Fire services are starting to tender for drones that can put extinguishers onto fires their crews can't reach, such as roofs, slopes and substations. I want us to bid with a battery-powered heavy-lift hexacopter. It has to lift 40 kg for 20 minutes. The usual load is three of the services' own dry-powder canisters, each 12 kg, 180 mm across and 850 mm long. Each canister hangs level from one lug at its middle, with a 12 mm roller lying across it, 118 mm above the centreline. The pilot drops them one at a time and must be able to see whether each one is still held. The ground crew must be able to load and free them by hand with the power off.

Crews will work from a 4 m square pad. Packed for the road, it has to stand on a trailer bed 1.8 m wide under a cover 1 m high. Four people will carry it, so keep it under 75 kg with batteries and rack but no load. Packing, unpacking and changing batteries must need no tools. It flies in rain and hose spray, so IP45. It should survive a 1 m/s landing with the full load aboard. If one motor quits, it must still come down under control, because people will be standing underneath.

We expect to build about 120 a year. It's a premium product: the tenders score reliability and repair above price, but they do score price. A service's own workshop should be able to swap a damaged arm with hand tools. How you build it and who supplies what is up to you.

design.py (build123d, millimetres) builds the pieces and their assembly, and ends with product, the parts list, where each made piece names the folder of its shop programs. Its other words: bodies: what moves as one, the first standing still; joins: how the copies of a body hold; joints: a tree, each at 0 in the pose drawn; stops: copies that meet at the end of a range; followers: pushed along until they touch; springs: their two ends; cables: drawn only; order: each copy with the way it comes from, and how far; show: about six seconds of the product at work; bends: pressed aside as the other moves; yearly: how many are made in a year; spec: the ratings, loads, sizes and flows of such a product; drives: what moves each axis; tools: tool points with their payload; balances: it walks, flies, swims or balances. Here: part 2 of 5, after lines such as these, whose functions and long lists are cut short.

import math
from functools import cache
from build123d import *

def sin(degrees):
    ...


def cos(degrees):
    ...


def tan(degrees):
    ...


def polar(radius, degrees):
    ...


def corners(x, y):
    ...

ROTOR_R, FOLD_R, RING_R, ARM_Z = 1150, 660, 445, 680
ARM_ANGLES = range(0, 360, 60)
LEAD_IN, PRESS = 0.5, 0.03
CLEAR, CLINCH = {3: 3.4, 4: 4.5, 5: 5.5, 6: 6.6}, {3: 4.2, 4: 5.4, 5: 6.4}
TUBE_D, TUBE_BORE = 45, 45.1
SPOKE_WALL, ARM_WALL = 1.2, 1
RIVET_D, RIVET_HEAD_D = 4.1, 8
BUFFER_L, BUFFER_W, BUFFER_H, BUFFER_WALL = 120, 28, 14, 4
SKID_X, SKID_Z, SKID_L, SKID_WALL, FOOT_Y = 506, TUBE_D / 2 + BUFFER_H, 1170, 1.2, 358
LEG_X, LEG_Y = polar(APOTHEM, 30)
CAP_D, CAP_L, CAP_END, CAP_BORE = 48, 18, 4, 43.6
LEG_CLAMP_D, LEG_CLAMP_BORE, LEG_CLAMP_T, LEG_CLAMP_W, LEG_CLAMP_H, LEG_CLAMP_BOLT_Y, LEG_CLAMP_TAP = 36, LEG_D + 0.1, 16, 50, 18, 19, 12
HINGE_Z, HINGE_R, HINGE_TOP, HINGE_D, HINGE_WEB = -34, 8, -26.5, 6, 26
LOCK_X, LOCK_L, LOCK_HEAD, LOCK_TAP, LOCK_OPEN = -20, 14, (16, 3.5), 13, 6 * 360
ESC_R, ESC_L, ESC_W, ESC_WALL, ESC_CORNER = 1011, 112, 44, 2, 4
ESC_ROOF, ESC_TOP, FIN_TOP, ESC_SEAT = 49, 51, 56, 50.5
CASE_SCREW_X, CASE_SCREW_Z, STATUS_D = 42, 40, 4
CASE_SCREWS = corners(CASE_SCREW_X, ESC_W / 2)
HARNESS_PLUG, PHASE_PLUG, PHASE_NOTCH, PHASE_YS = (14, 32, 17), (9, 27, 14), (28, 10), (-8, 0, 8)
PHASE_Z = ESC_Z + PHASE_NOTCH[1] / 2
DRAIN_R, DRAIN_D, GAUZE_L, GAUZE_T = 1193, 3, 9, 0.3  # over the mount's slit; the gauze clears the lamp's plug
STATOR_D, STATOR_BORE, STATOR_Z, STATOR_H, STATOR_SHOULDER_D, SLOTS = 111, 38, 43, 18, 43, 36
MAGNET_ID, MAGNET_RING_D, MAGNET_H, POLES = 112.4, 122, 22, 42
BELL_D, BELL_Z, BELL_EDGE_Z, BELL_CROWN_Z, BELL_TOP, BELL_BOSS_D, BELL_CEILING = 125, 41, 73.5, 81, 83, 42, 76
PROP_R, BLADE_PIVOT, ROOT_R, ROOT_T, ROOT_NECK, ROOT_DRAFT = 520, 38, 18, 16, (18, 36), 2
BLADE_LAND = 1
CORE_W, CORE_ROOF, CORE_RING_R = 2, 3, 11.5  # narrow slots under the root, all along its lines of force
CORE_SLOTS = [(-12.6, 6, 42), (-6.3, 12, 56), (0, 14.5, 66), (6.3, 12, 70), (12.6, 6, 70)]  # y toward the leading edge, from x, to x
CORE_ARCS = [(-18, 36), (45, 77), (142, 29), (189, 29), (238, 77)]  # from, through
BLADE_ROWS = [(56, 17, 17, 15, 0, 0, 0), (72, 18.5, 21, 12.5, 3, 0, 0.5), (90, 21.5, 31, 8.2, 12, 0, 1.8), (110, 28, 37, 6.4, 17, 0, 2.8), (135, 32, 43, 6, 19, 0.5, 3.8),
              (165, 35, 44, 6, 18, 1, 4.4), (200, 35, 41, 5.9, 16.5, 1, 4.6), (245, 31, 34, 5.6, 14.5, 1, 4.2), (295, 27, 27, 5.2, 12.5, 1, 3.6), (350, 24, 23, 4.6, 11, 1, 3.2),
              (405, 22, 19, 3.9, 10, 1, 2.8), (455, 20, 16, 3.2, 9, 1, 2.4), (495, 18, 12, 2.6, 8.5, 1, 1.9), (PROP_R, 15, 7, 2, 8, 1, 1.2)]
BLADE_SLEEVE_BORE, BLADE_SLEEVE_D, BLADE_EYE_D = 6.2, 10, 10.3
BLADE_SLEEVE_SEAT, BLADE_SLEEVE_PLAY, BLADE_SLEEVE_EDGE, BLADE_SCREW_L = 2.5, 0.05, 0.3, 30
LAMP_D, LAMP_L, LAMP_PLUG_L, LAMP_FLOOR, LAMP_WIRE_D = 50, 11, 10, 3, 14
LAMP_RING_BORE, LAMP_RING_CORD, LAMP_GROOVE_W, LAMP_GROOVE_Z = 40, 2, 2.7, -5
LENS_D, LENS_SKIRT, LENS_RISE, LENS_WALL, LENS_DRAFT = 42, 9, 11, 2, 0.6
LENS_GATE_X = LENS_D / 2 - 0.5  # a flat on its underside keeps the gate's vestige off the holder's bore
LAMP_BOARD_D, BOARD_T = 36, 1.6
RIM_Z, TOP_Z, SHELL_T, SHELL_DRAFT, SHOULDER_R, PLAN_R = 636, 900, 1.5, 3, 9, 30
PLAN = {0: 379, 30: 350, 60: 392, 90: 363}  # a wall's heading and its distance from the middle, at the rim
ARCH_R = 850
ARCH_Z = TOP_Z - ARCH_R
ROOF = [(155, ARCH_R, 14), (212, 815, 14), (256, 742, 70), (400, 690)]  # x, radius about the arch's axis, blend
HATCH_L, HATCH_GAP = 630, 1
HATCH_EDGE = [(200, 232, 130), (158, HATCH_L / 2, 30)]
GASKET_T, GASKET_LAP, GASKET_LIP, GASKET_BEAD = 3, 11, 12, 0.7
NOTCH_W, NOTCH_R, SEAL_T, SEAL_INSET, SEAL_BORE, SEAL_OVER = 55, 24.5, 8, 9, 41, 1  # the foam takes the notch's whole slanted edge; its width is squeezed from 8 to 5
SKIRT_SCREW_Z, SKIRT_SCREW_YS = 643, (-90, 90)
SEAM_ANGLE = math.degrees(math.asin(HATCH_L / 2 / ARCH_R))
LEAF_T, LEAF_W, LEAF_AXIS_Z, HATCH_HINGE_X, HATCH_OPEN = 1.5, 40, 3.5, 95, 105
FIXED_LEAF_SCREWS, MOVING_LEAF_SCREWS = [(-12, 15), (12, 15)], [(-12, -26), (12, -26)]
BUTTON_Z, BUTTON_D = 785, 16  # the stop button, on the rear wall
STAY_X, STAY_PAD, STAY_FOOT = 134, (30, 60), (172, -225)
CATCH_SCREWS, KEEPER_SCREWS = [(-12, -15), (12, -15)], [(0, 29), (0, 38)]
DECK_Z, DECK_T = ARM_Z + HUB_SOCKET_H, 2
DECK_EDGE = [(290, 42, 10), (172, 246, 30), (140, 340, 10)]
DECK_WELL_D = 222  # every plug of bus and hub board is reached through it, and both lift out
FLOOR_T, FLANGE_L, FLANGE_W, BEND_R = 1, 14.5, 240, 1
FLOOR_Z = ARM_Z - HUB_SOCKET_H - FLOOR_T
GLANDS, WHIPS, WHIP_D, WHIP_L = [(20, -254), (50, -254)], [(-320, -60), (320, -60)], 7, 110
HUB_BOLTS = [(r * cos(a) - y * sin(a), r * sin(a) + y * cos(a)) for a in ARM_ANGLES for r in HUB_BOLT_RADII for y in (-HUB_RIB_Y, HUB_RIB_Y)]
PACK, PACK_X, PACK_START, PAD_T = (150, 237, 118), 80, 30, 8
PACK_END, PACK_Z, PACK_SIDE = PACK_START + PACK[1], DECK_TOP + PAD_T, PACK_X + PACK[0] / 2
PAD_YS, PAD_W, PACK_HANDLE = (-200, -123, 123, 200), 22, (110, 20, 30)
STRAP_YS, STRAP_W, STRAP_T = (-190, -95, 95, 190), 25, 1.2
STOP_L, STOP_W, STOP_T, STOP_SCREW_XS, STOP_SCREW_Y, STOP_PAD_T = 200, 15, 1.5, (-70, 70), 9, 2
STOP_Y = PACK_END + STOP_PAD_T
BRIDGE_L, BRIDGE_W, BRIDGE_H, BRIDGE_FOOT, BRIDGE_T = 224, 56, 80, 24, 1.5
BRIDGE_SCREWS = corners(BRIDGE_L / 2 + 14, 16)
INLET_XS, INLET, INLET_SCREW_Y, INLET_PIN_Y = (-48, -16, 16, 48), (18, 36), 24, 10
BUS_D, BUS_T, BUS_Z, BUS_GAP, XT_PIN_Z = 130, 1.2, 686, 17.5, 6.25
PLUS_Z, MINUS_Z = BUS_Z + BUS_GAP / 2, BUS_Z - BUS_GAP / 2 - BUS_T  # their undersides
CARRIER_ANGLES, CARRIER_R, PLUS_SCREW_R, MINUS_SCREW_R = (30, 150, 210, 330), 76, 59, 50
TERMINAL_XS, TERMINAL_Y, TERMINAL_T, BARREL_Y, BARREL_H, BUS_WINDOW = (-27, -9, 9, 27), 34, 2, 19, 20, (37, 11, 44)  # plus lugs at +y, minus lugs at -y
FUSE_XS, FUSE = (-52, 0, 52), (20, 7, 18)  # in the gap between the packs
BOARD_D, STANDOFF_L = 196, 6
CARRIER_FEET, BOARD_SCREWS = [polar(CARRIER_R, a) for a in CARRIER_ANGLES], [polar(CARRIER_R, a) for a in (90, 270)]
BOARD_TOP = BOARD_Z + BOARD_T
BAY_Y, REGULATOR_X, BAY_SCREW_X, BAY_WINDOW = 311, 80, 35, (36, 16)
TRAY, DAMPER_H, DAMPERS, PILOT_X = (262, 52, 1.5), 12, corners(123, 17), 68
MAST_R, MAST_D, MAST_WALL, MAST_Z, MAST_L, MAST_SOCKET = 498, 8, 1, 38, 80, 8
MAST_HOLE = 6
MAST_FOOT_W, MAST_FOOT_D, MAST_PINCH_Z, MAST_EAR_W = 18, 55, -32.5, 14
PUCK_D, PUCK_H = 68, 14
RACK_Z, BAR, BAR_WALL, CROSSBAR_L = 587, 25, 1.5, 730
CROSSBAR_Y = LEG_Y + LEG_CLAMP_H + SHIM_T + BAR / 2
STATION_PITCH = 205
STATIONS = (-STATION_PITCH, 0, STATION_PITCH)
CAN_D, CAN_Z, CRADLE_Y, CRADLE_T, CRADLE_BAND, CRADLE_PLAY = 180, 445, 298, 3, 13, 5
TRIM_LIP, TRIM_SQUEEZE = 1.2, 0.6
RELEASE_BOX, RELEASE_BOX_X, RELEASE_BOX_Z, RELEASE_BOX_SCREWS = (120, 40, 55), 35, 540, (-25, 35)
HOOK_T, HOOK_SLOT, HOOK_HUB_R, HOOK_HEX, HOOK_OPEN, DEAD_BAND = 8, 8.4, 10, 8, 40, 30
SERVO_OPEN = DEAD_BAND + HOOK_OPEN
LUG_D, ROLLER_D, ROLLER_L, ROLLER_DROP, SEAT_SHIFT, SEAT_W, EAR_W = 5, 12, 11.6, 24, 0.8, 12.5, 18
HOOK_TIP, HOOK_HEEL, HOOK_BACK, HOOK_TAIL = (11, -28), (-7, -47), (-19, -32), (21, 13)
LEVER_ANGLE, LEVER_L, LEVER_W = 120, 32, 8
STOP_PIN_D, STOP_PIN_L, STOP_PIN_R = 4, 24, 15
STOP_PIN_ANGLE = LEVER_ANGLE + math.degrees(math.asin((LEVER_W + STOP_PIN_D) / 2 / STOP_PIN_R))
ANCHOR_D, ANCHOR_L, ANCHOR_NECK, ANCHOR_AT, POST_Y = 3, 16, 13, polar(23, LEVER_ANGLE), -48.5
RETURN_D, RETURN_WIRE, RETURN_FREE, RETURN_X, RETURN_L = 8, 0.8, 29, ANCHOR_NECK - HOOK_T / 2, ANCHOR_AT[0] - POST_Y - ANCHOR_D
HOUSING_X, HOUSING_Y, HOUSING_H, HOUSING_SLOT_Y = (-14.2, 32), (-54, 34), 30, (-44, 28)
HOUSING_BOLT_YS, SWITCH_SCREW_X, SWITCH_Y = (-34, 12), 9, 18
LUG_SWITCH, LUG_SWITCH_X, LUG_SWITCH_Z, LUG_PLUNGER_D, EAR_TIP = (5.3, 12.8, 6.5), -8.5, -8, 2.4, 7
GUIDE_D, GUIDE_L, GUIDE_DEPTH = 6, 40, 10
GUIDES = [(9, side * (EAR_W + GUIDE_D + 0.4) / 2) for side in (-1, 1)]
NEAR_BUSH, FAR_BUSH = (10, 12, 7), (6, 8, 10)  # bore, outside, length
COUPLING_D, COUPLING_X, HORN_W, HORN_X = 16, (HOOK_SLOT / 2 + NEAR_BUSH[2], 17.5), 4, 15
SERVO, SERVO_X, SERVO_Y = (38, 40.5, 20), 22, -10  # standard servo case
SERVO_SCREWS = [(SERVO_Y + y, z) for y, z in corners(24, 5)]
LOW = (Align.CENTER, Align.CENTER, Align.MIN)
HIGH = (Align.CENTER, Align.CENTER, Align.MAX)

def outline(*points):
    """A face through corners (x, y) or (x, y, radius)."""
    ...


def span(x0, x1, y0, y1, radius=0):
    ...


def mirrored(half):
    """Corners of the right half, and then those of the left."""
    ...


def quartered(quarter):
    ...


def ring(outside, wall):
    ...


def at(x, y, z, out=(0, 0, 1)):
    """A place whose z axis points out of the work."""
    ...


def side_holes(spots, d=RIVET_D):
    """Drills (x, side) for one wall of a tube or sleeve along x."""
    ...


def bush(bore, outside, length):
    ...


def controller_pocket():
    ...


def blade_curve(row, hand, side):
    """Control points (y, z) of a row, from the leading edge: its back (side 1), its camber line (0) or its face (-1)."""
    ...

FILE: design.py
def blade_root():
    """The eye, whose neck runs out into the aerofoil."""
    start, end = ROOT_NECK
    with BuildPart(mode=Mode.PRIVATE) as p:
        with BuildSketch():
            Circle(ROOT_R)
            add(span(0, end, -ROOT_R, ROOT_R))
        extrude(amount=ROOT_T / 2, both=True, taper=ROOT_DRAFT)
        with BuildSketch(Plane.XZ):
            add([outline((start, side * ROOT_T / 2), (end, side * BLADE_LAND), (end, side * ROOT_T / 2)) for side in (-1, 1)])
        extrude(amount=ROOT_R, both=True, mode=Mode.SUBTRACT)
    return p.part


def blade_body(hand):
    with BuildPart() as p:
        for row in BLADE_ROWS:
            back, face = blade_curve(row, hand, 1), blade_curve(row, hand, -1)
            with BuildSketch(Plane.YZ.offset(row[0] - BLADE_PIVOT)):
                with BuildLine():
                    Bezier(*back)
                    Bezier(*face)
                    for end in (0, -1):
                        Line(face[end], back[end])
                make_face()
        loft()
        add(blade_root())
    return p.part


def blade(hand):
    """About its pivot, along +x."""
    body = blade_body(hand)
    with BuildPart() as pockets:
        with BuildSketch(Plane.XY.offset(-ROOT_T / 2 - 1)):
            for y, start, end in CORE_SLOTS:
                with Locations(((start + end) / 2, hand * y)):
                    SlotOverall(end - start, CORE_W)
            for start, sweep in CORE_ARCS:
                SlotArc(CenterArc((0, 0), CORE_RING_R, start, sweep), CORE_W)
        extrude(amount=ROOT_T + 1, taper=0.75)
        add(Pos(0, 0, -CORE_ROOF) * body, mode=Mode.INTERSECT)
    with BuildPart() as p:
        add(body)
        add(pockets.part, mode=Mode.SUBTRACT)
        Hole(BLADE_EYE_D / 2)
    return p.part


@cache
def make_blade_ccw():
    return blade(1)


@cache
def make_blade_cw():
    return blade(-1)


# ---------------------------------------------------------------- lamp

LAMP_PLUG_R = TUBE_D / 2 - ARM_WALL - 0.1
LAMP_FRONT = [(LAMP_WIRE_D / 2, LAMP_FLOOR), (LENS_D / 2 + 0.1, LAMP_FLOOR), (LENS_D / 2 + 0.1, LAMP_L - LEAD_IN), (LENS_D / 2 + 0.1 + LEAD_IN, LAMP_L)]
LAMP_OUTSIDE = [(LAMP_D / 2 - 1, LAMP_L), (LAMP_D / 2, LAMP_L - 1), (LAMP_D / 2, 0), (LAMP_PLUG_R, 0), (LAMP_PLUG_R, 1 - LAMP_PLUG_L), (LAMP_PLUG_R - 0.5, -LAMP_PLUG_L)]
LAMP_BACK = [(LAMP_PLUG_R - 2.8, -LAMP_PLUG_L), (LAMP_PLUG_R - 2.8, LAMP_FLOOR - 1.5), (LAMP_WIRE_D / 2, LAMP_FLOOR - 1.5)]


@cache
def make_lamp_holder():
    """An O-ring seals and holds it in the arm's end, so that it pulls out."""
    with BuildPart() as p:
        with BuildSketch(Plane.XZ):
            add(outline(*LAMP_FRONT, *LAMP_OUTSIDE, *LAMP_BACK))
            add(span(LAMP_RING_BORE / 2, LAMP_D, LAMP_GROOVE_Z - LAMP_GROOVE_W / 2, LAMP_GROOVE_Z + LAMP_GROOVE_W / 2), mode=Mode.SUBTRACT)
        revolve()
    return p.part


def lens_body(inset):
    """The lens's dome, solid, from its rim on z = 0."""
    r, top = LENS_D / 2 - inset, LENS_SKIRT + LENS_RISE - inset
    with BuildPart() as p:
        with BuildSketch(Plane.XZ):
            add(outline((0, 0), (r, 0), (r - top * tan(LENS_DRAFT), top, LENS_RISE - inset), (0, top)))
        revolve()
        split(bisect_by=Plane((LENS_GATE_X, 0, 0), z_dir=(1, 0, tan(LENS_DRAFT))), keep=Keep.BOTTOM)
    return p.part


@cache
def make_lamp_lens():
    with BuildPart() as p:
        add(lens_body(0))
        add(lens_body(LENS_WALL), mode=Mode.SUBTRACT)
    return p.part


@cache
def make_lamp_board():
    with BuildPart() as p:
        Cylinder(LAMP_BOARD_D / 2, BOARD_T, align=LOW)
    return p.part


# ---------------------------------------------------------------- canopy

REAR_SEAM = Pos(0, 0, ARCH_Z) * Rot(-SEAM_ANGLE, 0, 0) * Pos(0, 0, ARCH_R)
FRONT_SEAM = Pos(0, 0, ARCH_Z) * Rot(SEAM_ANGLE, 0, 0) * Pos(0, 0, ARCH_R)
HINGE_SEATS = [REAR_SEAM * Pos(x, 0, 0) for x in (-HATCH_HINGE_X, HATCH_HINGE_X)]
CANOPY_FIXINGS = [*[(seat, x, y) for seat in HINGE_SEATS for x, y in FIXED_LEAF_SCREWS], *[(FRONT_SEAM, x, y) for x, y in CATCH_SCREWS]]
HATCH_FIXINGS = [*[(seat, x, y) for seat in HINGE_SEATS for x, y in MOVING_LEAF_SCREWS], *[(FRONT_SEAM, x, y) for x, y in KEEPER_SCREWS]]


def wall_distance(heading):
    return PLAN[min(heading % 180, -heading % 180)]


# on the skirt's outside, where it is screwed to the floor pan
SKIRT_SPOTS = [Rot(0, 0, a + 30) * at(wall_distance(a + 30) - (SKIRT_SCREW_Z - RIM_Z) * tan(SHELL_DRAFT), y, SKIRT_SCREW_Z, (cos(SHELL_DRAFT), 0, sin(SHELL_DRAFT)))
               for a in ARM_ANGLES for y in SKIRT_SCREW_YS]
BUTTON_SPOT = at(0, wall_distance(90) - (BUTTON_Z - RIM_Z) * tan(SHELL_DRAFT), BUTTON_Z, (0, cos(SHELL_DRAFT), sin(SHELL_DRAFT)))


def plan_corners(side_inset, corner_inset):
    """A quarter of the plan's corners, with the long sides and the short ones at the arms set in."""
    walls = [(a, d - (side_inset if a % 60 else corner_inset)) for a, d in PLAN.items()]
    return [((p * sin(b) - q * sin(a)) / sin(b - a), (q * cos(a) - p * cos(b)) / sin(b - a)) for (a, p), (b, q) in zip(walls, walls[1:])]


@cache
def roof(inset):
    """All that lies under the arched roof, or under a skin that much inside it."""
    with BuildPart() as p:
        with BuildSketch(Plane.XZ.offset(0).shift_origin((0, 0, ARCH_Z))):
            add(outline(*mirrored([(x, -r, *blend) for x, r, *blend in [*ROOF, (ROOF[-1][0], 400)]])))
            if inset:
                offset(amount=-inset, kind=Kind.INTERSECTION)
        revolve(axis=Axis((0, 0, ARCH_Z), (1, 0, 0)))
    return p.part


def hatch_outline(grow):
    with BuildSketch(mode=Mode.PRIVATE) as s:
        add(outline(*quartered(HATCH_EDGE)))
        if grow:
            offset(amount=grow)
    return s.sketch


def roof_layer(face, outer, inner):
    """What lies over a face of the plan, between two depths under the roof."""
    with BuildPart() as p:
        with BuildSketch(Plane.XY.offset(RIM_Z + 100)):
            add(face)
        extrude(amount=TOP_Z - RIM_Z)
        add(roof(inner), mode=Mode.SUBTRACT)
        add(roof(outer), mode=Mode.INTERSECT)
    return p.part


@cache
def canopy_body(inset):
    """Canopy and hatch as one solid."""
    with BuildPart() as p:
        with BuildSketch(Plane.XY.offset(RIM_Z)):
            add(outline(*quartered([(*c, PLAN_R - inset) for c in plan_corners(inset, inset)])))
        extrude(amount=TOP_Z - RIM_Z + 10, taper=SHELL_DRAFT)
        add(roof(inset), mode=Mode.INTERSECT)
        walls = [f for f in p.faces() if f.bounding_box().min.Z < RIM_Z + 1]
        fillet([e for f in walls for e in f.edges() if e.bounding_box().min.Z > ARM_Z], SHOULDER_R - inset)
    return p.part


def notch_face(grow=0):
    """The way of a spoke through the skirt, about the spoke's axis."""
    half = NOTCH_W / 2 + grow
    return outline(*mirrored([(half, RIM_Z - ARM_Z), (half, half, NOTCH_R + grow)]))


@cache
def make_canopy():
    with BuildPart() as p:
        add(canopy_body(0))
        add(canopy_body(SHELL_T), mode=Mode.SUBTRACT)
        with BuildSketch(Plane.XY.offset(ARM_Z)):
            add(hatch_outline(HATCH_GAP))
        extrude(amount=TOP_Z - RIM_Z, mode=Mode.SUBTRACT)
        with BuildSketch(*[Plane((0, 0, ARM_Z), x_dir=(*polar(1, a + 90), 0), z_dir=(*polar(1, a), 0)) for a in ARM_ANGLES]):
            add(notch_face())
        extrude(amount=RING_R, mode=Mode.SUBTRACT)
        with Locations(*SKIRT_SPOTS, *[seat * Pos(x, y, 0) for seat, x, y in CANOPY_FIXINGS]):
            Cylinder(CLEAR[3] / 2, 8, mode=Mode.SUBTRACT)
        with Locations(BUTTON_SPOT):
            Cylinder(BUTTON_D / 2 + 0.15, 8, mode=Mode.SUBTRACT)
    return p.part


@cache
def make_hatch():
    with BuildPart() as p:
        add(roof_layer(hatch_outline(0), 0, SHELL_T))
        with Locations(*[seat * Pos(x, y, 0) for seat, x, y in HATCH_FIXINGS]):
            Cylinder(CLEAR[3] / 2, 8, mode=Mode.SUBTRACT)
    return p.part


@cache
def make_arm_seal():
    """Drawn as cut; spoke and canopy squeeze it."""
    with BuildPart() as p:
        with BuildSketch():
            add(notch_face(SEAL_OVER))
            Circle(SEAL_BORE / 2, mode=Mode.SUBTRACT)
        extrude(amount=SEAL_T)
    return p.part


# ---------------------------------------------------------------- deck, floor and what stands on them

FLANGE_ANGLE = 90 - SHELL_DRAFT
# from the rim's outside in to where the floor's bends begin
FLOOR_INSET = SHELL_T + (BEND_R + FLOOR_T) / cos(SHELL_DRAFT) + (FLOOR_Z - BEND_R - RIM_Z) * tan(SHELL_DRAFT)
FLOOR_CORNERS = quartered(plan_corners(FLOOR_INSET, SEAL_INSET))
FLOOR_HOLES = [(*c, d) for spots, d in ((HUB_BOLTS, CLEAR[5]), ([*CARRIER_FEET, *BOARD_SCREWS], CLINCH[3]), (GLANDS, 12.2), (WHIPS, WHIP_D + 0.3)) for c in spots]


def flange_section():
    """A flange of the floor pan, from the start of its bend on the floor's underside."""
    with BuildSketch(mode=Mode.PRIVATE) as s:
        with Locations((0, -BEND_R)):
            add(ring(2 * (BEND_R + FLOOR_T), FLOOR_T))
            add(outline((0, 0), polar(10, SHELL_DRAFT), (0, 10)), mode=Mode.INTERSECT)
            with Locations(Rot(0, 0, SHELL_DRAFT)):
                add(span(BEND_R, BEND_R + FLOOR_T, -FLANGE_L, 0))
    return s.sketch


@cache
def make_floor_pan():
    with BuildPart() as p:
        with BuildSketch(Plane.XY.offset(FLOOR_Z)):
            add(outline(*FLOOR_CORNERS))
            for x, y, d in FLOOR_HOLES:
                with Locations((x, y)):
                    Circle(d / 2, mode=Mode.SUBTRACT)
        extrude(amount=FLOOR_T)
        with BuildSketch(*[Plane((*polar(wall_distance(a + 30) - FLOOR_INSET, a + 30), FLOOR_Z), x_dir=(*polar(1, a + 30), 0), z_dir=(*polar(1, a - 60), 0)) for a in ARM_ANGLES]):
            add(flange_section())
        extrude(amount=FLANGE_W / 2, both=True)
        with Locations(*SKIRT_SPOTS):
            Cylinder(CLINCH[3] / 2, 8, mode=Mode.SUBTRACT)
    return p.part


STOP_SCREWS = [(x, side * (STOP_Y + STOP_SCREW_Y)) for side in (1, -1) for x in STOP_SCREW_XS]
BAY_UNIT_XS = (-REGULATOR_X, 0, REGULATOR_X)
BAY_SCREWS = [(x + side * BAY_SCREW_X, -BAY_Y) for x in BAY_UNIT_XS for side in (-1, 1)]
DAMPER_SPOTS = [(x, BAY_Y + y) for x, y in DAMPERS]
STAY_FEET = [(side * STAY_FOOT[0], STAY_FOOT[1]) for side in (-1, 1)]
# lightening windows of one quarter, outside the ring that the spokes push on: x, y, width, length
DECK_WINDOWS = [(45, 240, 70, 40), (62, 311, 74, 34), (226, 0, 60, 36)]


@cache
def make_deck():
    with BuildPart() as p:
        with BuildSketch():
            add(outline(*quartered(DECK_EDGE)))
            Circle(DECK_WELL_D / 2, mode=Mode.SUBTRACT)
            for x, y, w, l in DECK_WINDOWS:
                with Locations(*{c for c in corners(x, y) if c[1] != -BAY_Y}):
                    RectangleRounded(w, l, 8, mode=Mode.SUBTRACT)
            with Locations((0, BAY_Y), *[(x, -BAY_Y) for x in BAY_UNIT_XS]):
                RectangleRounded(*BAY_WINDOW, 5, mode=Mode.SUBTRACT)
            with Locations(*[(side * (PACK_SIDE + 2), y) for side in (-1, 1) for y in STRAP_YS]):
                RectangleRounded(4, STRAP_W + 3, 1, mode=Mode.SUBTRACT)
            for spots, d in ((HUB_BOLTS, CLEAR[5]), (STOP_SCREWS, CLEAR[4]), (BRIDGE_SCREWS, CLINCH[4]), (BAY_SCREWS, CLINCH[3]), ([*DAMPER_SPOTS, *STAY_FEET], CLEAR[3])):
                with Locations(*spots):
                    Circle(d / 2, mode=Mode.SUBTRACT)
        extrude(amount=DECK_T)
    return p.part


@cache
def make_battery_pad():
    with BuildPart() as p:
        with BuildSketch():
            RectangleRounded(2 * PACK_SIDE - 10, PAD_W, 3)
        extrude(amount=PAD_T)
    return p.part


@cache
def make_battery_stop():
    with BuildPart() as p:
        with BuildSketch(Plane.YZ):
            add(outline((0, 0), (STOP_W, 0), (STOP_W, STOP_T), (STOP_T, STOP_T), (STOP_T, STOP_W), (0, STOP_W)))
        extrude(amount=STOP_L / 2, both=True)
        with Locations(*[(x, STOP_SCREW_Y, STOP_T) for x in STOP_SCREW_XS]):
            Hole(CLEAR[4] / 2, STOP_T)
    return p.part


@cache
def make_plug_bridge():
    x, t = BRIDGE_L / 2, BRIDGE_T
    with BuildPart() as p:
        with BuildSketch(Plane.XZ):
            add(outline(*mirrored([(x, BRIDGE_H, 2 * t), (x, t, t), (x + BRIDGE_FOOT, t), (x + BRIDGE_FOOT, 0), (x - t, 0, 2 * t), (x - t, BRIDGE_H - t, t)])))
        extrude(amount=BRIDGE_W / 2, both=True)
        with BuildSketch():
            with Locations(*[(x, 0) for x in INLET_XS]):
                RectangleRounded(INLET[0] + 0.5, INLET[1] + 0.5, 2)
                with GridLocations(0, 2 * INLET_SCREW_Y, 1, 2):
                    Circle(CLEAR[3] / 2)
            with Locations(*BRIDGE_SCREWS):
                Circle(CLEAR[4] / 2)
        extrude(amount=BRIDGE_H, mode=Mode.SUBTRACT)
    return p.part


def bus_plate(screw_r, side):
    """Four battery lugs are screwed on at one side; a window lies over or under those of the other plate."""
    x, near, far = BUS_WINDOW
    with BuildPart() as p:
        with BuildSketch():
            Circle(BUS_D / 2)
            with Locations(*[polar(screw_r, a) for a in CARRIER_ANGLES]):
                Circle(CLEAR[3] / 2, mode=Mode.SUBTRACT)
            with Locations(*[(lug_x, side * TERMINAL_Y) for lug_x in TERMINAL_XS]):
                Circle(CLINCH[5] / 2, mode=Mode.SUBTRACT)
            add(span(-x, x, -side * near, -side * far, 6), mode=Mode.SUBTRACT)
        extrude(amount=BUS_T)
    return p.part


@cache
def make_plus_bus():
    return bus_plate(PLUS_SCREW_R, 1)


@cache
def make_minus_bus():
    return bus_plate(MINUS_SCREW_R, -1)


@cache
def make_bus_carrier():
    """A finger on a foot, along x; four of them slide between the soldered bus plates, and are screwed down through the hub board."""
    pilot = 2.3
    with BuildPart() as p:
        with BuildSketch(Plane.XY.offset(MINUS_Z + BUS_T)):
            add(span(MINUS_SCREW_R - 5, CARRIER_R, -3.5, 3.5, 1))
        extrude(amount=BUS_GAP)
        with Locations((CARRIER_R, 0, BOARD_TOP)):
            Cylinder(4.5, PLUS_Z - BOARD_TOP, align=LOW)
            Cylinder(CLEAR[3] / 2, PLUS_Z - BOARD_TOP, align=LOW, mode=Mode.SUBTRACT)
        with Locations((PLUS_SCREW_R, 0, BUS_Z), (MINUS_SCREW_R, 0, BUS_Z)):
            Cylinder(pilot / 2, BUS_GAP, mode=Mode.SUBTRACT)
    return p.part


@cache
def make_hub_board():
    with BuildPart() as p:
        Cylinder(BOARD_D / 2, BOARD_T, align=LOW)
        with Locations(*CARRIER_FEET, *BOARD_SCREWS):
            Hole(3.2 / 2)
    return p.part


@cache
def make_avionics_tray():
    with BuildPart() as p:
        with BuildSketch():
            RectangleRounded(*TRAY[:2], 6)
            RectangleRounded(*BAY_WINDOW, 5, mode=Mode.SUBTRACT)
            with GridLocations(2 * PILOT_X, 0, 2, 1):
                RectangleRounded(60, 22, 6, mode=Mode.SUBTRACT)
            with Locations(*DAMPERS):
                Circle(CLEAR[3] / 2, mode=Mode.SUBTRACT)
        extrude(amount=TRAY[2])
    return p.part


# ---------------------------------------------------------------- antenna masts

@cache
def make_mast_foot():
    with BuildPart() as p:
        with BuildSketch(Plane.YZ):
            Circle(MAST_FOOT_D / 2)
            add(span(-MAST_EAR_W / 2, MAST_EAR_W / 2, MAST_PINCH_Z - 5, 0, 2))
        extrude(amount=MAST_FOOT_W / 2, both=True)
        Cylinder(MAST_D / 2 + 2.5, MAST_Z + 12, align=LOW)
        Cylinder(TUBE_BORE / 2, MAST_FOOT_W, rotation=(0, 90, 0), mode=Mode.SUBTRACT)
        Box(MAST_FOOT_W, 2, MAST_FOOT_D, align=HIGH, mode=Mode.SUBTRACT)
        with Locations((0, 0, MAST_Z + 12)):
            Hole(MAST_D / 2 + 0.1, 12)
        with BuildSketch(Plane.YZ):  # the cable's way out
            add(span(-2.5, MAST_D, MAST_FOOT_D / 2 + 0.5, MAST_Z))
        extrude(amount=2, both=True, mode=Mode.SUBTRACT)
        add(side_holes([(0, 1)], MAST_HOLE), mode=Mode.SUBTRACT)
        with Locations(at(0, 0, MAST_PINCH_Z, (0, 1, 0))):
            Cylinder(CLEAR[4] / 2, MAST_EAR_W, mode=Mode.SUBTRACT)
    return p.part


@cache
def make_mast():
    return bush(MAST_D - 2 * MAST_WALL, MAST_D, MAST_L)


# ---------------------------------------------------------------- rack

def square_tube(length, holes):
    """Along x, with cross holes (x, d, side) along y; a screw's head passes the wall on that side and bears on the other."""
    with BuildPart() as p:
        with BuildSketch(Plane.YZ):
            RectangleRounded(BAR, BAR, 2)
            RectangleRounded(BAR - 2 * BAR_WALL, BAR - 2 * BAR_WALL, 2 - BAR_WALL, mode=Mode.SUBTRACT)
        extrude(amount=length / 2, both=True)
        for x, d, side in holes:
            with Locations(at(x, side * BAR / 2, 0, (0, side, 0))):
                CounterBoreHole(d / 2, HEAD_PASS / 2, BAR / 2)
    return p.part


BEAM_L, HEAD_PASS = 2 * CROSSBAR_Y - BAR, 9.5
RACK_BOLT_XS = [side * LEG_X + x for side in (-1, 1) for x in (-LEG_CLAMP_BOLT_Y, LEG_CLAMP_BOLT_Y)]
RELEASE_BOX_XS = [RELEASE_BOX_X + x for x in RELEASE_BOX_SCREWS]
CROSSBAR_HOLES = [*[(x, CLEAR[6], -1) for x in RACK_BOLT_XS], *[(x, CLEAR[4], 1) for x in RELEASE_BOX_XS]]

BEAM_HOLES = [(y, CLEAR[5], 1) for y in HOUSING_BOLT_YS]


@cache
def make_crossbar():
    return square_tube(CROSSBAR_L, CROSSBAR_HOLES)


@cache
def make_release_beam():
    return square_tube(BEAM_L, BEAM_HOLES)


@cache
def make_cradle():
    """Three arches that keep the canisters from swaying; about the middle canister's axis."""
    r = CAN_D / 2
    with BuildPart() as p:
        with BuildSketch():
            with Locations(*[(x, 0) for x in STATIONS]):
                Circle(r + CRADLE_BAND)
            add(span(-STATION_PITCH, STATION_PITCH, r + CRADLE_PLAY + 1, r + CRADLE_BAND))
            add(span(-STATION_PITCH, STATION_PITCH, 0, 56))
            with Locations(*[(x, 0) for x in STATIONS]):
                Circle(r + CRADLE_PLAY, mode=Mode.SUBTRACT)
            add(span(-CROSSBAR_L, CROSSBAR_L, -CAN_D, 24), mode=Mode.SUBTRACT)
        extrude(amount=CRADLE_T)
    return p.part


@cache
def make_cradle_arm():
    """From the crossbar's face to the cradle's back."""
    reach, top = CRADLE_Y - CRADLE_T - CROSSBAR_Y - BAR / 2, CAN_Z + CAN_D / 2 + CRADLE_BAND - RACK_Z
    with BuildPart() as p:
        with BuildSketch():
            add(outline((0, 10), (0, -10), (8, -14, 5), (reach - 10, top - 66, 5), (reach, top - 66), (reach, top), (10, 10, 5)))
        extrude(amount=CRADLE_T)
    return p.part


@cache
def servo_pocket():
    return span(SERVO_Y - SERVO[1] / 2 - 0.5, SERVO_Y + SERVO[1] / 2 + 0.5, -SERVO[2] / 2 - 0.5, SERVO[2] / 2 + 0.5, 3.5)


HOUSING_TAP, STOP_PIN_DEPTH, POST_DEPTH = 8, STOP_PIN_L + 0.2, HOUSING_H / 2 - ANCHOR_AT[1] + ANCHOR_NECK


@cache
def make_release_housing():
    x0, x1 = HOUSING_X
    with BuildPart() as p:
        with BuildSketch(Plane.YZ.offset(x0)):
            add(span(*HOUSING_Y, -HOUSING_H / 2, HOUSING_H / 2, 2))
        extrude(amount=x1 - x0)
        with BuildSketch():
            add(span(-HOOK_SLOT / 2, HOOK_SLOT / 2, *HOUSING_SLOT_Y, HOOK_SLOT / 2 - 0.1))
        extrude(amount=HOUSING_H, both=True, mode=Mode.SUBTRACT)
        with BuildSketch(Plane.YZ.offset(SERVO_X - 0.5)):
            add(servo_pocket())
        extrude(amount=x1, mode=Mode.SUBTRACT)
        with Locations(at(x1, 0, 0, (1, 0, 0))):
            Hole(COUPLING_D / 2 + 1, x1 - COUPLING_X[0])
            Hole(NEAR_BUSH[1] / 2, x1)
            Hole(FAR_BUSH[1] / 2)
        with Locations(*[at(x1, y, z, (1, 0, 0)) for y, z in SERVO_SCREWS]):
            Hole(3 / 2, HOUSING_TAP + 1)  # M3
        with Locations(*[at(x0, y, 0, (-1, 0, 0)) for y in HOUSING_BOLT_YS]):
            Hole(5 / 2, -x0)  # M5
        with Locations(*[(side * SWITCH_SCREW_X, SWITCH_Y, HOUSING_H / 2) for side in (-1, 1)]):
            Hole(3 / 2, HOUSING_TAP - 1)  # M3
        with BuildSketch(Plane.XY.offset(LUG_SWITCH_Z)):  # for the lug's switch and its lead
            half = LUG_SWITCH[0] / 2 + 0.05
            add(span(LUG_SWITCH_X - half, LUG_SWITCH_X + half, HOUSING_Y[0] - 5, LUG_SWITCH[1] / 2 + 2.6, 2.5))
        extrude(amount=-HOUSING_H, mode=Mode.SUBTRACT)
        with Locations(*[at(x, y, -HOUSING_H / 2, (0, 0, -1)) for x, y in GUIDES]):  # two pins keep the canister's lug from sliding off the hook
            CounterBoreHole(GUIDE_D / 2 - 0.1, (GUIDE_D - PRESS) / 2, GUIDE_DEPTH, GUIDE_DEPTH + 1)
        with Locations(at(x0, *polar(STOP_PIN_R, STOP_PIN_ANGLE), (-1, 0, 0))):
            CounterBoreHole(STOP_PIN_D / 2 - 0.1, (STOP_PIN_D - PRESS) / 2, STOP_PIN_DEPTH, STOP_PIN_DEPTH + 1)
        with Locations((RETURN_X, POST_Y, HOUSING_H / 2)):
            Hole(ANCHOR_D / 2, POST_DEPTH)
    return p.part


@cache
def hook_side():
    """The seat is an arc about a point behind the pivot, so the load holds the hook shut. A rising roller turns it aside by the ramp under its tip.
    The lever opens it by thumb, the notch behind the lever takes the stop pin, and the tail frees the switch within 3 degrees."""
    def lever(along, side):
        return tuple(a + b for a, b in zip(polar(along, LEVER_ANGLE), polar(LEVER_W / 2, LEVER_ANGLE + 90 * side)))

    tail_y, tail_z = HOOK_TAIL
    flank = STOP_PIN_ANGLE + HOOK_OPEN + math.degrees(math.asin(STOP_PIN_D / 2 / STOP_PIN_R))
    seat_r, seat_angle = math.hypot(SEAT_SHIFT, ROLLER_DROP), math.degrees(math.atan2(-ROLLER_DROP, SEAT_SHIFT))
    with BuildSketch(mode=Mode.PRIVATE) as s:
        add(outline((*HOOK_HEEL, 3), HOOK_TIP, (8, 2 - ROLLER_DROP), (9, -6, 12), (tail_y, tail_z - 5, 1.5), (tail_y, tail_z, 1.5),
                    (*lever((tail_z - lever(0, -1)[1]) / sin(LEVER_ANGLE), -1), 3.5), (*lever(LEVER_L, -1), 3), (*lever(LEVER_L, 1), 3), (*lever(HOOK_HUB_R - 1, 1), 3.5),
                    (*polar(HOOK_HUB_R, flank), 3.5), (*polar(-HOOK_BACK[0], flank), 2), (*HOOK_BACK, 8)))
        SlotArc(CenterArc((-SEAT_SHIFT, 0), seat_r, seat_angle - 1.5, 50), SEAT_W, mode=Mode.SUBTRACT)
    return s.sketch


@cache
def make_release_hook():
    with BuildPart() as p:
        with BuildSketch(Plane.YZ):
            add(hook_side())
            RegularPolygon(HOOK_HEX / 2, 6, major_radius=False, mode=Mode.SUBTRACT)
            with Locations(ANCHOR_AT):
                Circle(ANCHOR_D / 2, mode=Mode.SUBTRACT)
        extrude(amount=HOOK_T / 2, both=True)
    return p.part


@cache
def make_return_spring():
    return bush(RETURN_D - 2 * RETURN_WIRE, RETURN_D, RETURN_L)


# radius and x, from the far journal to the coupling
HOOK_SHAFT = [(FAR_BUSH[0] / 2 - 0.025 - LEAD_IN, HOUSING_X[0] + 1), (FAR_BUSH[0] / 2 - 0.025, HOUSING_X[0] + 1 + LEAD_IN), (FAR_BUSH[0] / 2 - 0.025, -HOOK_T / 2),
              (NEAR_BUSH[0] / 2 - 0.025, -HOOK_T / 2), (NEAR_BUSH[0] / 2 - 0.025, COUPLING_X[0]), (COUPLING_D / 2, COUPLING_X[0]), (COUPLING_D / 2, COUPLING_X[1])]
SHAFT_HEX, HORN_SLOT = HOOK_HEX - 0.05, HORN_W + 0.1


@cache
def horn_room():
    """What is cut from the coupling, leaving two dogs: the horn turns through the dead band before it drives them, and lets the hook be pushed open."""
    middle, half = 90 + (HOOK_OPEN - DEAD_BAND) / 2, 90 - SERVO_OPEN / 2
    apex = HORN_SLOT / 2 / sin(half)
    with BuildSketch(mode=Mode.PRIVATE) as s:
        Circle(COUPLING_D / 2 + 3)
        with Locations(Rot(0, 0, middle), Rot(0, 0, middle + 180)):
            add(outline((apex, 0), *[(apex + COUPLING_D, side * COUPLING_D * tan(half)) for side in (-1, 1)]), mode=Mode.SUBTRACT)
    return s.sketch


@cache
def make_hook_shaft():
    with BuildPart() as p:
        with BuildSketch():
            add(outline((HOOK_SHAFT[0][1], 0), *[(x, r) for r, x in HOOK_SHAFT], (COUPLING_X[1], 0)))
        revolve(axis=Axis.X)
        with BuildSketch(Plane.YZ.offset(-HOOK_T / 2)):
            Circle(COUPLING_D / 2)
            RegularPolygon(SHAFT_HEX / 2, 6, major_radius=False, mode=Mode.SUBTRACT)
        extrude(amount=HOOK_T / 2 + HOOK_SLOT / 2, mode=Mode.SUBTRACT)
        with BuildSketch(Plane.YZ.offset(HORN_X - 0.2)):
            add(horn_room())
        extrude(amount=COUPLING_D, mode=Mode.SUBTRACT)
    return p.part


# ---------------------------------------------------------------- bought parts

@cache
def make_screw(kind, d, length):
    """ISO 4762 socket cap, ISO 7380 button head or a pan-head tapping screw."""
    head_d, head_h = {"ISO4762": ({3: 5.5, 4: 7, 5: 8.5, 6: 10}.get(d), d), "ISO7380": ({3: 5.7, 4: 7.6, 5: 9.5, 6: 10.5}.get(d), 0.55 * d), "TAPPING": (5.5, 2.4)}[kind]
    crown = [(head_d / 2, 0.9 * head_h), (0.45 * head_d, head_h)] if kind == "ISO4762" else [(head_d / 2, 0.15 * head_h), (0.42 * head_d, 0.55 * head_h), (0.22 * head_d, head_h)]
    with BuildPart() as p:
        with BuildSketch(Plane.XZ):
            add(outline((0, -length), (0.38 * d, -length), (d / 2, 0.12 * d - length), (d / 2, 0), (head_d / 2, 0), *crown, (0, head_h)))
        revolve()
        with BuildSketch(Plane.XY.offset(head_h)):
            RegularPolygon(0.4 * d if kind == "ISO4762" else 0.3 * d, 6, major_radius=False)
        extrude(amount=-0.55 * head_h, mode=Mode.SUBTRACT)
    return p.part


@cache
def make_nut(d):
    """ISO 10511, with a nylon insert."""
    flats, hexagon, height = {3: (5.5, 2.4, 4), 4: (7, 3.2, 5), 5: (8, 4.7, 6.2)}[d]
    with BuildPart() as p:
        with BuildSketch():
            RegularPolygon(flats / 2, 6, major_radius=False)
        extrude(amount=hexagon)
        Cylinder(0.46 * flats, height, align=LOW)
        Hole(d / 2)
    return p.part


@cache
def make_bush(bore, outside, length):
    return bush(bore, outside, length)


@cache
def make_dowel(d, length):
    with BuildPart() as p:
        Cylinder(d / 2, length, align=LOW)
        chamfer(p.edges().filter_by(GeomType.CIRCLE), 0.4)
    return p.part


HINGE_SCREW_L, HINGE_THREAD_L = 25, 9.5


@cache
def make_hinge_screw():
    """ISO 7379 shoulder screw, 6 x 25 with M5."""
    with BuildPart() as p:
        Cylinder(5, 4.5, align=LOW)
        Cylinder(HINGE_D / 2 - 0.015, HINGE_SCREW_L, align=HIGH)
        Cylinder(5 / 2, HINGE_SCREW_L + HINGE_THREAD_L, align=HIGH)
        with BuildSketch(Plane.XY.offset(4.5)):
            RegularPolygon(1.5, 6, major_radius=False)
        extrude(amount=-2.5, mode=Mode.SUBTRACT)
    return p.part


@cache
def make_blade_screw():
    """ISO 7380-2 button head with a collar, M6."""
    with BuildPart() as p:
        add(make_screw("ISO7380", 6, BLADE_SCREW_L))
        Cylinder(13.6 / 2, 1.2, align=LOW)
    return p.part


@cache
def make_lock_screw():
    """DIN 653 knurled screw. It drives the latch's wedge home and locks it; its head lies flat only when the latch is in."""
    with BuildPart() as p:
        Cylinder(LOCK_HEAD[0] / 2, LOCK_HEAD[1], align=LOW)
        chamfer(p.edges().sort_by(Axis.Z)[-1], 0.5)
        Cylinder(4 / 2, LOCK_L, align=HIGH)
    return p.part


@cache
def make_clinch_nut(d):
    across, height = {3: (6.3, 1.5), 4: (7.9, 2), 5: (8.7, 2)}[d]
    with BuildPart() as p:
        Cylinder(across / 2, height, align=LOW)
        Cylinder(CLINCH[d] / 2, 0.9, align=HIGH)
        Hole(d / 2)
    return p.part


@cache
def make_gland():
    with BuildPart() as p:
        with BuildSketch():
            RegularPolygon(7.5, 6, major_radius=False)
        extrude(amount=3.5)
        with BuildSketch(Plane.XZ):
            add(outline((0, -8), (6, -8), (6, 5.5), (8.3, 5.5), (8.3, 17), (6, 22), (0, 22)))
        revolve()
        Hole(2.5)
    return p.part


@cache
def make_gland_nut():
    with BuildPart() as p:
        with BuildSketch():
            RegularPolygon(9, 6, major_radius=False)
            Circle(6, mode=Mode.SUBTRACT)
        extrude(amount=6)
    return p.part


@cache
def make_skid_buffer():
    """A hollow rubber section along x, bonded under the skid; z = 0 on the skid's axis."""
    with BuildPart() as p:
        with BuildSketch(Plane.YZ):
            add(outline(*mirrored([(BUFFER_W / 2, -TUBE_D / 4), (BUFFER_W / 2, -SKID_Z, 8)])))
            add(span(BUFFER_WALL - BUFFER_W / 2, BUFFER_W / 2 - BUFFER_WALL, BUFFER_WALL - 1 - SKID_Z, -TUBE_D / 2 - 2, 4), mode=Mode.SUBTRACT)
            Circle(TUBE_D / 2, mode=Mode.SUBTRACT)
        extrude(amount=BUFFER_L / 2, both=True)
    return p.part


@cache
def make_rivet(grip):
    """ISO 15983 blind rivet, as set."""
    r = RIVET_D / 2
    with BuildPart() as p:
        with BuildSketch(Plane.XZ):
            add(outline((0, -grip - 3), (r, -grip - 3), (1.4 * r, -grip - 1.5), (1.3 * r, -grip - 0.2), (r, -grip), (r, 0), (RIVET_HEAD_D / 2, 0), (RIVET_HEAD_D / 2, 0.3), (r, 1.2), (1.1, 1.3), (1.1, 0), (0, 0)))
        revolve()
    return p.part


@cache
def make_skid_cap():
    with BuildPart() as p:
        Cylinder(CAP_D / 2, CAP_L, align=HIGH)
        Cylinder(CAP_D / 2, CAP_END, align=LOW)
        fillet(p.edges().sort_by(Axis.Z)[-1], 3)
        Cylinder(CAP_BORE / 2, CAP_L, align=HIGH, mode=Mode.SUBTRACT)
    return p.part


COIL_R, COIL_OVER = (42, 53), 3.5


@cache
def make_stator():
    """Laminations on a spoked hub, with a coil on each tooth."""
    with BuildPart() as p:
        with BuildSketch(Plane.XY.offset(STATOR_Z)):
            add(ring(2 * COIL_R[0] - 2, 3.5))
            add(ring(STATOR_BORE + 6, 3))
            with PolarLocations(29.5, 6, 30):
                Rectangle(18, 3)
            with PolarLocations(47, SLOTS):
                Rectangle(15, 3.5)
            with PolarLocations(STATOR_D / 2 - 1, SLOTS):
                Rectangle(1.6, 7.5)
        extrude(amount=STATOR_H)
        with Locations((0, 0, STATOR_Z + STATOR_H / 2)), PolarLocations(sum(COIL_R) / 2, SLOTS):
            Box(COIL_R[1] - COIL_R[0], 6.6, STATOR_H + 2 * COIL_OVER)
    return p.part


@cache
def make_magnet_ring():
    with BuildPart() as p:
        with BuildSketch(Plane.XY.offset(BELL_Z)):
            add(ring(MAGNET_RING_D, 2.2))
            with PolarLocations(MAGNET_ID / 2 + 1.5, POLES):
                Rectangle(3, 6.8)
        extrude(amount=MAGNET_H)
    return p.part


ESC_BOARD, ESC_BOARD_Z, ESC_SOCKET_Z, ESC_POST_L = (102, 28), 43, 30, 7
PHASE_SOCKET, HARNESS_SOCKET = Plane((ESC_L / 2, 0, PHASE_Z), (0, 0, 1), (1, 0, 0)), Plane((0, 0, ESC_SOCKET_Z), (0, 1, 0), (0, 0, -1))


@cache
def make_controller_board():
    """The transistors bear on the case's roof. Beneath lie the capacitors, four screw posts, and the sockets for harness and motor."""
    post_y, end = ESC_W / 2 - ESC_WALL, ESC_L / 2
    with BuildPart() as p:
        with Locations((0, 0, ESC_BOARD_Z)):
            Box(*ESC_BOARD, BOARD_T, align=LOW)
            with GridLocations(16, 14, 6, 2):
                Box(12, 10, ESC_ROOF - ESC_BOARD_Z, align=LOW)
            with Locations((-33, 0, -4.5)), GridLocations(0, 12, 1, 2):
                Cylinder(4.75, 24, rotation=(0, 90, 0))
            Box(HARNESS_PLUG[1], HARNESS_PLUG[0], ESC_BOARD_Z - ESC_SOCKET_Z, align=HIGH)
            with Locations(*corners(CASE_SCREW_X, post_y - ESC_POST_L / 2)):
                Box(6, ESC_POST_L, 2 * (ESC_BOARD_Z - CASE_SCREW_Z), align=HIGH)
            with Locations((end - 8, 0)):
                Box(4, 22, ESC_BOARD_Z - PHASE_Z, align=HIGH)
        with Locations((end - 5, 0, PHASE_Z)):
            Box(10, PHASE_NOTCH[0] - 0.2, PHASE_NOTCH[1] - 0.2)
        with BuildSketch(PHASE_SOCKET):
            add(plug_nose(*PHASE_PLUG[:2]))
        extrude(amount=-9.5, mode=Mode.SUBTRACT)
        with BuildSketch(HARNESS_SOCKET):
            add(plug_nose(*HARNESS_PLUG[:2]))
        extrude(amount=-9.5, mode=Mode.SUBTRACT)
        with Locations(*[at(x, math.copysign(post_y, y), CASE_SCREW_Z, (0, y, 0)) for x, y in CASE_SCREWS]):
            Hole(3 / 2, ESC_POST_L - 1)
    return p.part


@cache
def make_controller_potting():
    """Poured into the upturned case up to the harness socket's mouth."""
    with BuildPart() as p:
        with BuildSketch(Plane.XY.offset(ESC_SOCKET_Z)):
            add(controller_pocket())
        extrude(amount=ESC_ROOF - ESC_SOCKET_Z)
        add(make_controller_board(), mode=Mode.SUBTRACT)
    return p.solids().sort_by(SortBy.VOLUME)[-1]


@cache
def make_status_lens():
    with BuildPart() as p:
        Cylinder(STATUS_D / 2 + 1.5, 1.5, align=LOW)
        fillet(p.edges().sort_by(Axis.Z)[-1], 1)
        Cylinder(STATUS_D / 2 + 0.045, ESC_WALL, align=HIGH)
    return p.part


@cache
def make_lamp_potting():
    """Fills the holder's back and covers the board's pads, so that no water can stand there."""
    (r, bottom), (_, floor), _ = LAMP_BACK
    with BuildPart() as p:
        with BuildSketch(Plane.XZ):
            add(outline((LAMP_LEAD_D / 2, bottom), (r, bottom), (r, floor), (LAMP_WIRE_D / 2, floor), (LAMP_WIRE_D / 2, LAMP_FLOOR), (LAMP_LEAD_D / 2, LAMP_FLOOR)))
        revolve()
    return p.part


@cache
def make_antenna():
    """From the top of its mast."""
    with BuildPart() as p:
        with BuildSketch(Plane.XZ):
            add(outline((0, 0), (MAST_D / 2 + 0.05, 0), (MAST_D / 2 + 0.05, -MAST_SOCKET), (8, -MAST_SOCKET), (10, -3), (PUCK_D / 2, -3, 2), (PUCK_D / 2, PUCK_H - 3, 8), (0, PUCK_H - 3)))
        revolve()
    return p.part


@cache
def make_battery_lug():
    """An upright crimp lug with a sleeved barrel; z = 0 on the plate."""
    with BuildPart() as p:
        with BuildSketch(), Locations((0, (BARREL_Y - TERMINAL_Y) / 2)):
            SlotCenterToCenter(TERMINAL_Y - BARREL_Y, 11, 90)
        extrude(amount=TERMINAL_T)
        with Locations((0, BARREL_Y - TERMINAL_Y)):
            Cylinder(5, BARREL_H, align=LOW)
        Hole(5.3 / 2)
    return p.part


POWER_D, SIGNAL_D, ANTENNA_D, LAMP_LEAD_D, INSERT_L = 6.3, 3.5, 3, 3, 10
POWER_ZS, SIGNAL_Z, ANTENNA_AT = [BUS_Z - ARM_Z + side * XT_PIN_Z for side in (1, -1)], -12, (12, -6)
SPOKE_LEADS = [*[(0, z, POWER_D) for z in POWER_ZS], (0, SIGNAL_Z, SIGNAL_D)]
FOLD_LEADS = [(4, -8, POWER_D), (-4, -8, POWER_D), (-10.5, -4, SIGNAL_D)]  # y, z, diameter


def insert(wall, leads):
    """Grips the cables in a tube's end, and keeps the water out."""
    with BuildPart() as p:
        Cylinder(TUBE_D / 2 - wall + 1.2, INSERT_L)
        for x, y, d in leads:
            with Locations((x, y)):
                Hole(d / 2)
    return p.part


@cache
def make_spoke_insert():
    return insert(SPOKE_WALL, SPOKE_LEADS)


@cache
def make_mast_spoke_insert():
    return insert(SPOKE_WALL, [*SPOKE_LEADS, (*ANTENNA_AT, ANTENNA_D)])


@cache
def make_arm_insert():
    return insert(ARM_WALL, FOLD_LEADS)


@cache
def make_fold_liner():
    """Covers the edges of root and spoke, where the cables slide; z = 0 at the joint's face."""
    r = TUBE_D / 2 - SPOKE_WALL
    with BuildPart() as p:
        with BuildSketch(Plane.XZ):
            add(outline((r - 3, 0.2, 2.5), (r + 0.6, 0.2), (r + 0.6, 12), (r - 1, 12), (r - 3, 6, 2.5)))
        revolve()
    return p.part


@cache
def make_fuse():
    with BuildPart() as p:
        Box(*FUSE[:2], FUSE[2] / 2, align=LOW)
        Box(FUSE[0] - 1, FUSE[1] - 2, FUSE[2], align=LOW)
    return p.part


@cache
def make_lamp_ring():
    with BuildPart() as p:
        Torus((LAMP_RING_BORE + LAMP_RING_CORD) / 2, LAMP_RING_CORD / 2)
    return p.part


@cache
def make_drain_gauze():
    """A patch of woven wire, bonded in the arm tube over its drain; drawn solid."""
    with BuildPart() as p:
        with BuildSketch(Plane.YZ):
            add(ring(TUBE_D - 2 * ARM_WALL - 0.1, GAUZE_T))
            add(span(-GAUZE_L / 2, GAUZE_L / 2, -TUBE_D, 0), mode=Mode.INTERSECT)
        extrude(amount=GAUZE_L / 2, both=True)
    return p.part


@cache
def make_mast_bush():
    """Lines the cable's way into the spoke, and keeps the foot from turning; z = 0 on the foot."""
    with BuildPart() as p:
        Cylinder(MAST_D / 2, 1, align=LOW)
        Cylinder(MAST_HOLE / 2, 7, align=HIGH)
        Hole(ANTENNA_D / 2 + 0.1)
    return p.part


@cache
def make_skirt_seal():
    """Foam tape round the floor's edge, drawn as laid; the skirt and the arm seals squeeze its edge."""
    with BuildPart() as p:
        with BuildSketch(Plane.XY.offset(FLOOR_Z + FLOOR_T)):
            for inset, mode in ((1.2, Mode.ADD), (16.2, Mode.SUBTRACT)):
                add(outline(*quartered([(*c, PLAN_R - inset) for c in plan_corners(inset, inset)])), mode=mode)
            with Locations(*[Rot(0, 0, a) * Pos(wall_distance(a), 0) for a in ARM_ANGLES]):
                Rectangle(2 * SEAL_INSET - 2, NOTCH_W, mode=Mode.SUBTRACT)
        extrude(amount=4)
    return p.part


STAY_EYE_Z = TOP_Z - 8


@cache
def make_stay_pad():
    """Bonded under the hatch's crown, with an eye for a cord."""
    with BuildPart() as p:
        with BuildSketch(Plane.XY.offset(TOP_Z - 4)):
            RectangleRounded(*STAY_PAD, 5)
        extrude(amount=4)
        with Locations((0, 0, ARCH_Z)):
            Cylinder(ARCH_R - SHELL_T, STAY_PAD[0] + 2, rotation=(0, 90, 0), mode=Mode.INTERSECT)
        with BuildSketch(Plane.YZ):
            add(span(-6, 6, STAY_EYE_Z - 5, TOP_Z - 3, 2))
            with Locations((0, STAY_EYE_Z)):
                Circle(2, mode=Mode.SUBTRACT)
        extrude(amount=3, both=True)
    return p.part


@cache
def make_cradle_trim():
    """Sponge edge trim on an arch, drawn as fitted; a canister squeezes only its narrow lip, with about 30 N in all."""
    r = CAN_D / 2
    with BuildPart() as p:
        with BuildSketch(Plane.XZ.rotated((0, 0, 17))):
            add(span(r + CRADLE_PLAY - 1, r + CRADLE_PLAY + 4, -1, CRADLE_T + 1))
            add(span(r - TRIM_SQUEEZE, r + CRADLE_PLAY, (CRADLE_T - TRIM_LIP) / 2, (CRADLE_T + TRIM_LIP) / 2))
            add(span(r + CRADLE_PLAY, CAN_D, 0, CRADLE_T), mode=Mode.SUBTRACT)
        revolve(revolution_arc=180 - 2 * 17)
    return p.part


@cache
def make_anchor():
    """DIN 1469 grooved pin, with a neck for a spring's hook."""
    with BuildPart() as p:
        Cylinder(ANCHOR_D / 2, ANCHOR_L, align=LOW)
        Cylinder(ANCHOR_D / 2 + 0.04, ANCHOR_L / 2, align=LOW)
        with BuildSketch(Plane.XY.offset(ANCHOR_NECK)):
            add(ring(2 * ANCHOR_D, ANCHOR_D - 0.8))
        extrude(amount=RETURN_WIRE, both=True, mode=Mode.SUBTRACT)
    return p.part


@cache
def make_stop_pad():
    with BuildPart() as p:
        Box(STOP_L, STOP_PAD_T, STOP_W, align=(Align.CENTER, Align.MAX, Align.MIN))
    return p.part


@cache
def make_battery():
    with BuildPart() as p:
        Box(*PACK, align=LOW)
        fillet(p.edges().filter_by(Axis.Y), 6)
        length, width, height = PACK_HANDLE
        with BuildSketch(Plane.XZ.shift_origin((0, 0, PACK[2]))):
            add(outline(*mirrored([(length / 2, 0), (length / 2, height, 12)])))
            add(outline(*mirrored([(length / 2 - 8, 0), (length / 2 - 8, height - 6, 6)])), mode=Mode.SUBTRACT)
        extrude(amount=width / 2, both=True)
    return p.part


@cache
def make_strap():
    """Round two packs and under the deck, with its buckle on top."""
    top = PACK_Z + PACK[2]
    with BuildPart() as p:
        with BuildSketch(Plane.XZ):
            for grow, mode in ((STRAP_T, Mode.ADD), (0, Mode.SUBTRACT)):
                add(outline(*mirrored([(PACK_SIDE + grow, DECK_Z - grow), (PACK_SIDE + grow, top + grow, 6 + grow)])), mode=mode)
        extrude(amount=STRAP_W / 2, both=True)
        with Locations((PACK_X, 0, top)):
            Box(36, STRAP_W + 6, 9, align=LOW)
    return p.part


INLET_H, INLET_FLANGE, PLUG_H = 20, 3, 22


@cache
def make_battery_socket():
    """Screwed under the bridge; z = 0 on its flange."""
    with BuildPart() as p:
        with BuildSketch(Plane.XY.offset(6 - INLET_H)):
            RectangleRounded(*INLET, 2)
        extrude(amount=INLET_H)
        Box(INLET[0], 2 * INLET_SCREW_Y + 8, INLET_FLANGE + 2, align=HIGH)
        with BuildSketch(Plane.XY.offset(6)):
            add(plug_nose(*INLET))
        extrude(amount=-10, mode=Mode.SUBTRACT)
        with GridLocations(0, 2 * INLET_SCREW_Y, 1, 2):
            Hole(3 / 2)
    return p.part


def plug_nose(width, length):
    """Keyed by two bevels at one end."""
    x, y = width / 2 - 1.5, length / 2 - 1.5
    return outline(*mirrored([(x, -y), (x, y - 2.5), (x - 2.5, y)]))


@cache
def make_plug(width, length, height):
    with BuildPart() as p:
        with BuildSketch():
            RectangleRounded(width, length, 2)
        extrude(amount=height)
        with BuildSketch():
            add(plug_nose(width, length))
        extrude(amount=-9)
    return p.part


XT, XT_SOCKET_L, XT_PLUG_L = (14, 26), 16, 18


@cache
def make_arm_socket():
    """Its two tabs are soldered between the bus plates."""
    with BuildPart() as p:
        with BuildSketch():
            RectangleRounded(*XT, 2)
        extrude(amount=XT_SOCKET_L)
        with BuildSketch(Plane.XY.offset(XT_SOCKET_L)):
            add(plug_nose(*XT))
        extrude(amount=-10, mode=Mode.SUBTRACT)
        with GridLocations(0, 2 * XT_PIN_Z, 1, 2):
            Box(4.5, BUS_GAP - 2 * XT_PIN_Z, 7, align=HIGH)
    return p.part


BUTTON_DEPTH, BUSH_L = 28, 10


@cache
def make_safety_button():
    """z = 0 on the panel."""
    r = BUTTON_D / 2
    with BuildPart() as p:
        with BuildSketch(Plane.XZ):
            add(outline((0, -BUTTON_DEPTH), (r - 0.7, -BUTTON_DEPTH), (r - 0.7, -BUSH_L), (r, -BUSH_L), (r, 0), (11, 0), (11, 3), (6, 3), (6, 7), (15, 7), (15, 15, 5), (0, 16)))
        revolve()
    return p.part


@cache
def make_panel_nut(d, flats, height):
    with BuildPart() as p:
        with BuildSketch():
            RegularPolygon(flats / 2, 6, major_radius=False)
            Circle(d / 2, mode=Mode.SUBTRACT)
        extrude(amount=height)
    return p.part


@cache
def make_radio_whip():
    """z = 0 on the panel."""
    with BuildPart() as p:
        with BuildSketch(Plane.XZ):
            add(outline((0, -BUSH_L), (WHIP_D / 2, -BUSH_L), (WHIP_D / 2, 0), (5.5, 0), (5.5, 3), (4, 3), (3, WHIP_L, 2), (0, WHIP_L)))
        revolve()
    return p.part


BAY_EAR_T = 2


def bay_unit(height):
    with BuildPart() as p:
        with BuildSketch():
            RectangleRounded(60, 44, 3)
        extrude(amount=height)
        with BuildSketch():
            RectangleRounded(2 * BAY_SCREW_X + 8, 20, 2)
            with GridLocations(2 * BAY_SCREW_X, 0, 2, 1):
                Circle(CLEAR[3] / 2, mode=Mode.SUBTRACT)
        extrude(amount=BAY_EAR_T)
    return p.part


@cache
def make_regulator():
    with BuildPart() as p:
        add(bay_unit(20))
        with Locations((0, 0, 20)), GridLocations(0, 6, 1, 6):
            Box(60, 3.5, 5, align=HIGH, mode=Mode.SUBTRACT)
    return p.part


@cache
def make_radio():
    return bay_unit(18)


PILOT = (94, 44, 17)


@cache
def make_flight_controller():
    with BuildPart() as p:
        with BuildSketch():
            RectangleRounded(*PILOT[:2], 4)
        extrude(amount=PILOT[2])
        Box(38, 38, PILOT[2] + 14, align=LOW)
    return p.part


@cache
def make_damper():
    """A gel bobbin with a stud beneath and a tapped hole on top, soft enough to tune the tray well below the rotors' speed."""
    with BuildPart() as p:
        Cylinder(5, DAMPER_H, align=LOW)
        Cylinder(3 / 2, 7, align=HIGH)
        with Locations((0, 0, DAMPER_H)):
            Hole(3 / 2, 6)
    return p.part


@cache
def make_hatch_gasket():
    """Stuck under the edge of the opening; the hatch squeezes the bead on its lip."""
    def strip(outer, inner, rise):
        with BuildSketch(mode=Mode.PRIVATE) as s:
            add(hatch_outline(outer))
            add(hatch_outline(inner), mode=Mode.SUBTRACT)
        return roof_layer(s.sketch, SHELL_T - rise, SHELL_T + GASKET_T)

    with BuildPart() as p:
        add(strip(GASKET_LAP, -GASKET_LIP, 0))
        add(strip(-2, 2 - GASKET_LIP, GASKET_BEAD))
    return p.part


def leaf(y0, y1, width, screws):
    """A plate that lies on the arch, in the frame of a seam."""
    with BuildPart() as p:
        with BuildSketch(Plane.YZ):
            add(span(y0, y1, -3, LEAF_T))
            with Locations((0, -ARCH_R)):
                Circle(ARCH_R, mode=Mode.SUBTRACT)
        extrude(amount=width / 2, both=True)
        with Locations(*screws):
            Cylinder(CLEAR[3] / 2, 8, mode=Mode.SUBTRACT)
    return p.part


KNUCKLE_R, KNUCKLE_L = 3, 24


@cache
def make_hinge_fixed_leaf():
    with BuildPart() as p:
        add(leaf(1.5, 20, LEAF_W, FIXED_LEAF_SCREWS))
        with Locations((0, 0, LEAF_AXIS_Z)):
            Cylinder(KNUCKLE_R, LEAF_W, rotation=(0, 90, 0))
            Box(KNUCKLE_L + 0.4, 2 * KNUCKLE_R + 0.6, 10, mode=Mode.SUBTRACT)
            Cylinder(1.5, LEAF_W, rotation=(0, 90, 0))
    return p.part


@cache
def make_hinge_moving_leaf():
    """A heel on its knuckle stops it on the fixed leaf."""
    heel = polar(4.6, HATCH_OPEN - math.degrees(math.asin((LEAF_AXIS_Z - LEAF_T) / 4.6)))
    with BuildPart() as p:
        add(leaf(-32, -KNUCKLE_R - 0.5, LEAF_W, MOVING_LEAF_SCREWS))
        with BuildSketch(Plane.YZ.shift_origin((0, 0, LEAF_AXIS_Z))):
            Circle(KNUCKLE_R)
            add(span(-5, -1, 0.2 - LEAF_AXIS_Z, LEAF_T - LEAF_AXIS_Z))
            add(outline((0, 0), heel, (-2, 2)))
            Circle(1.55, mode=Mode.SUBTRACT)
        extrude(amount=KNUCKLE_L / 2, both=True)
    return p.part
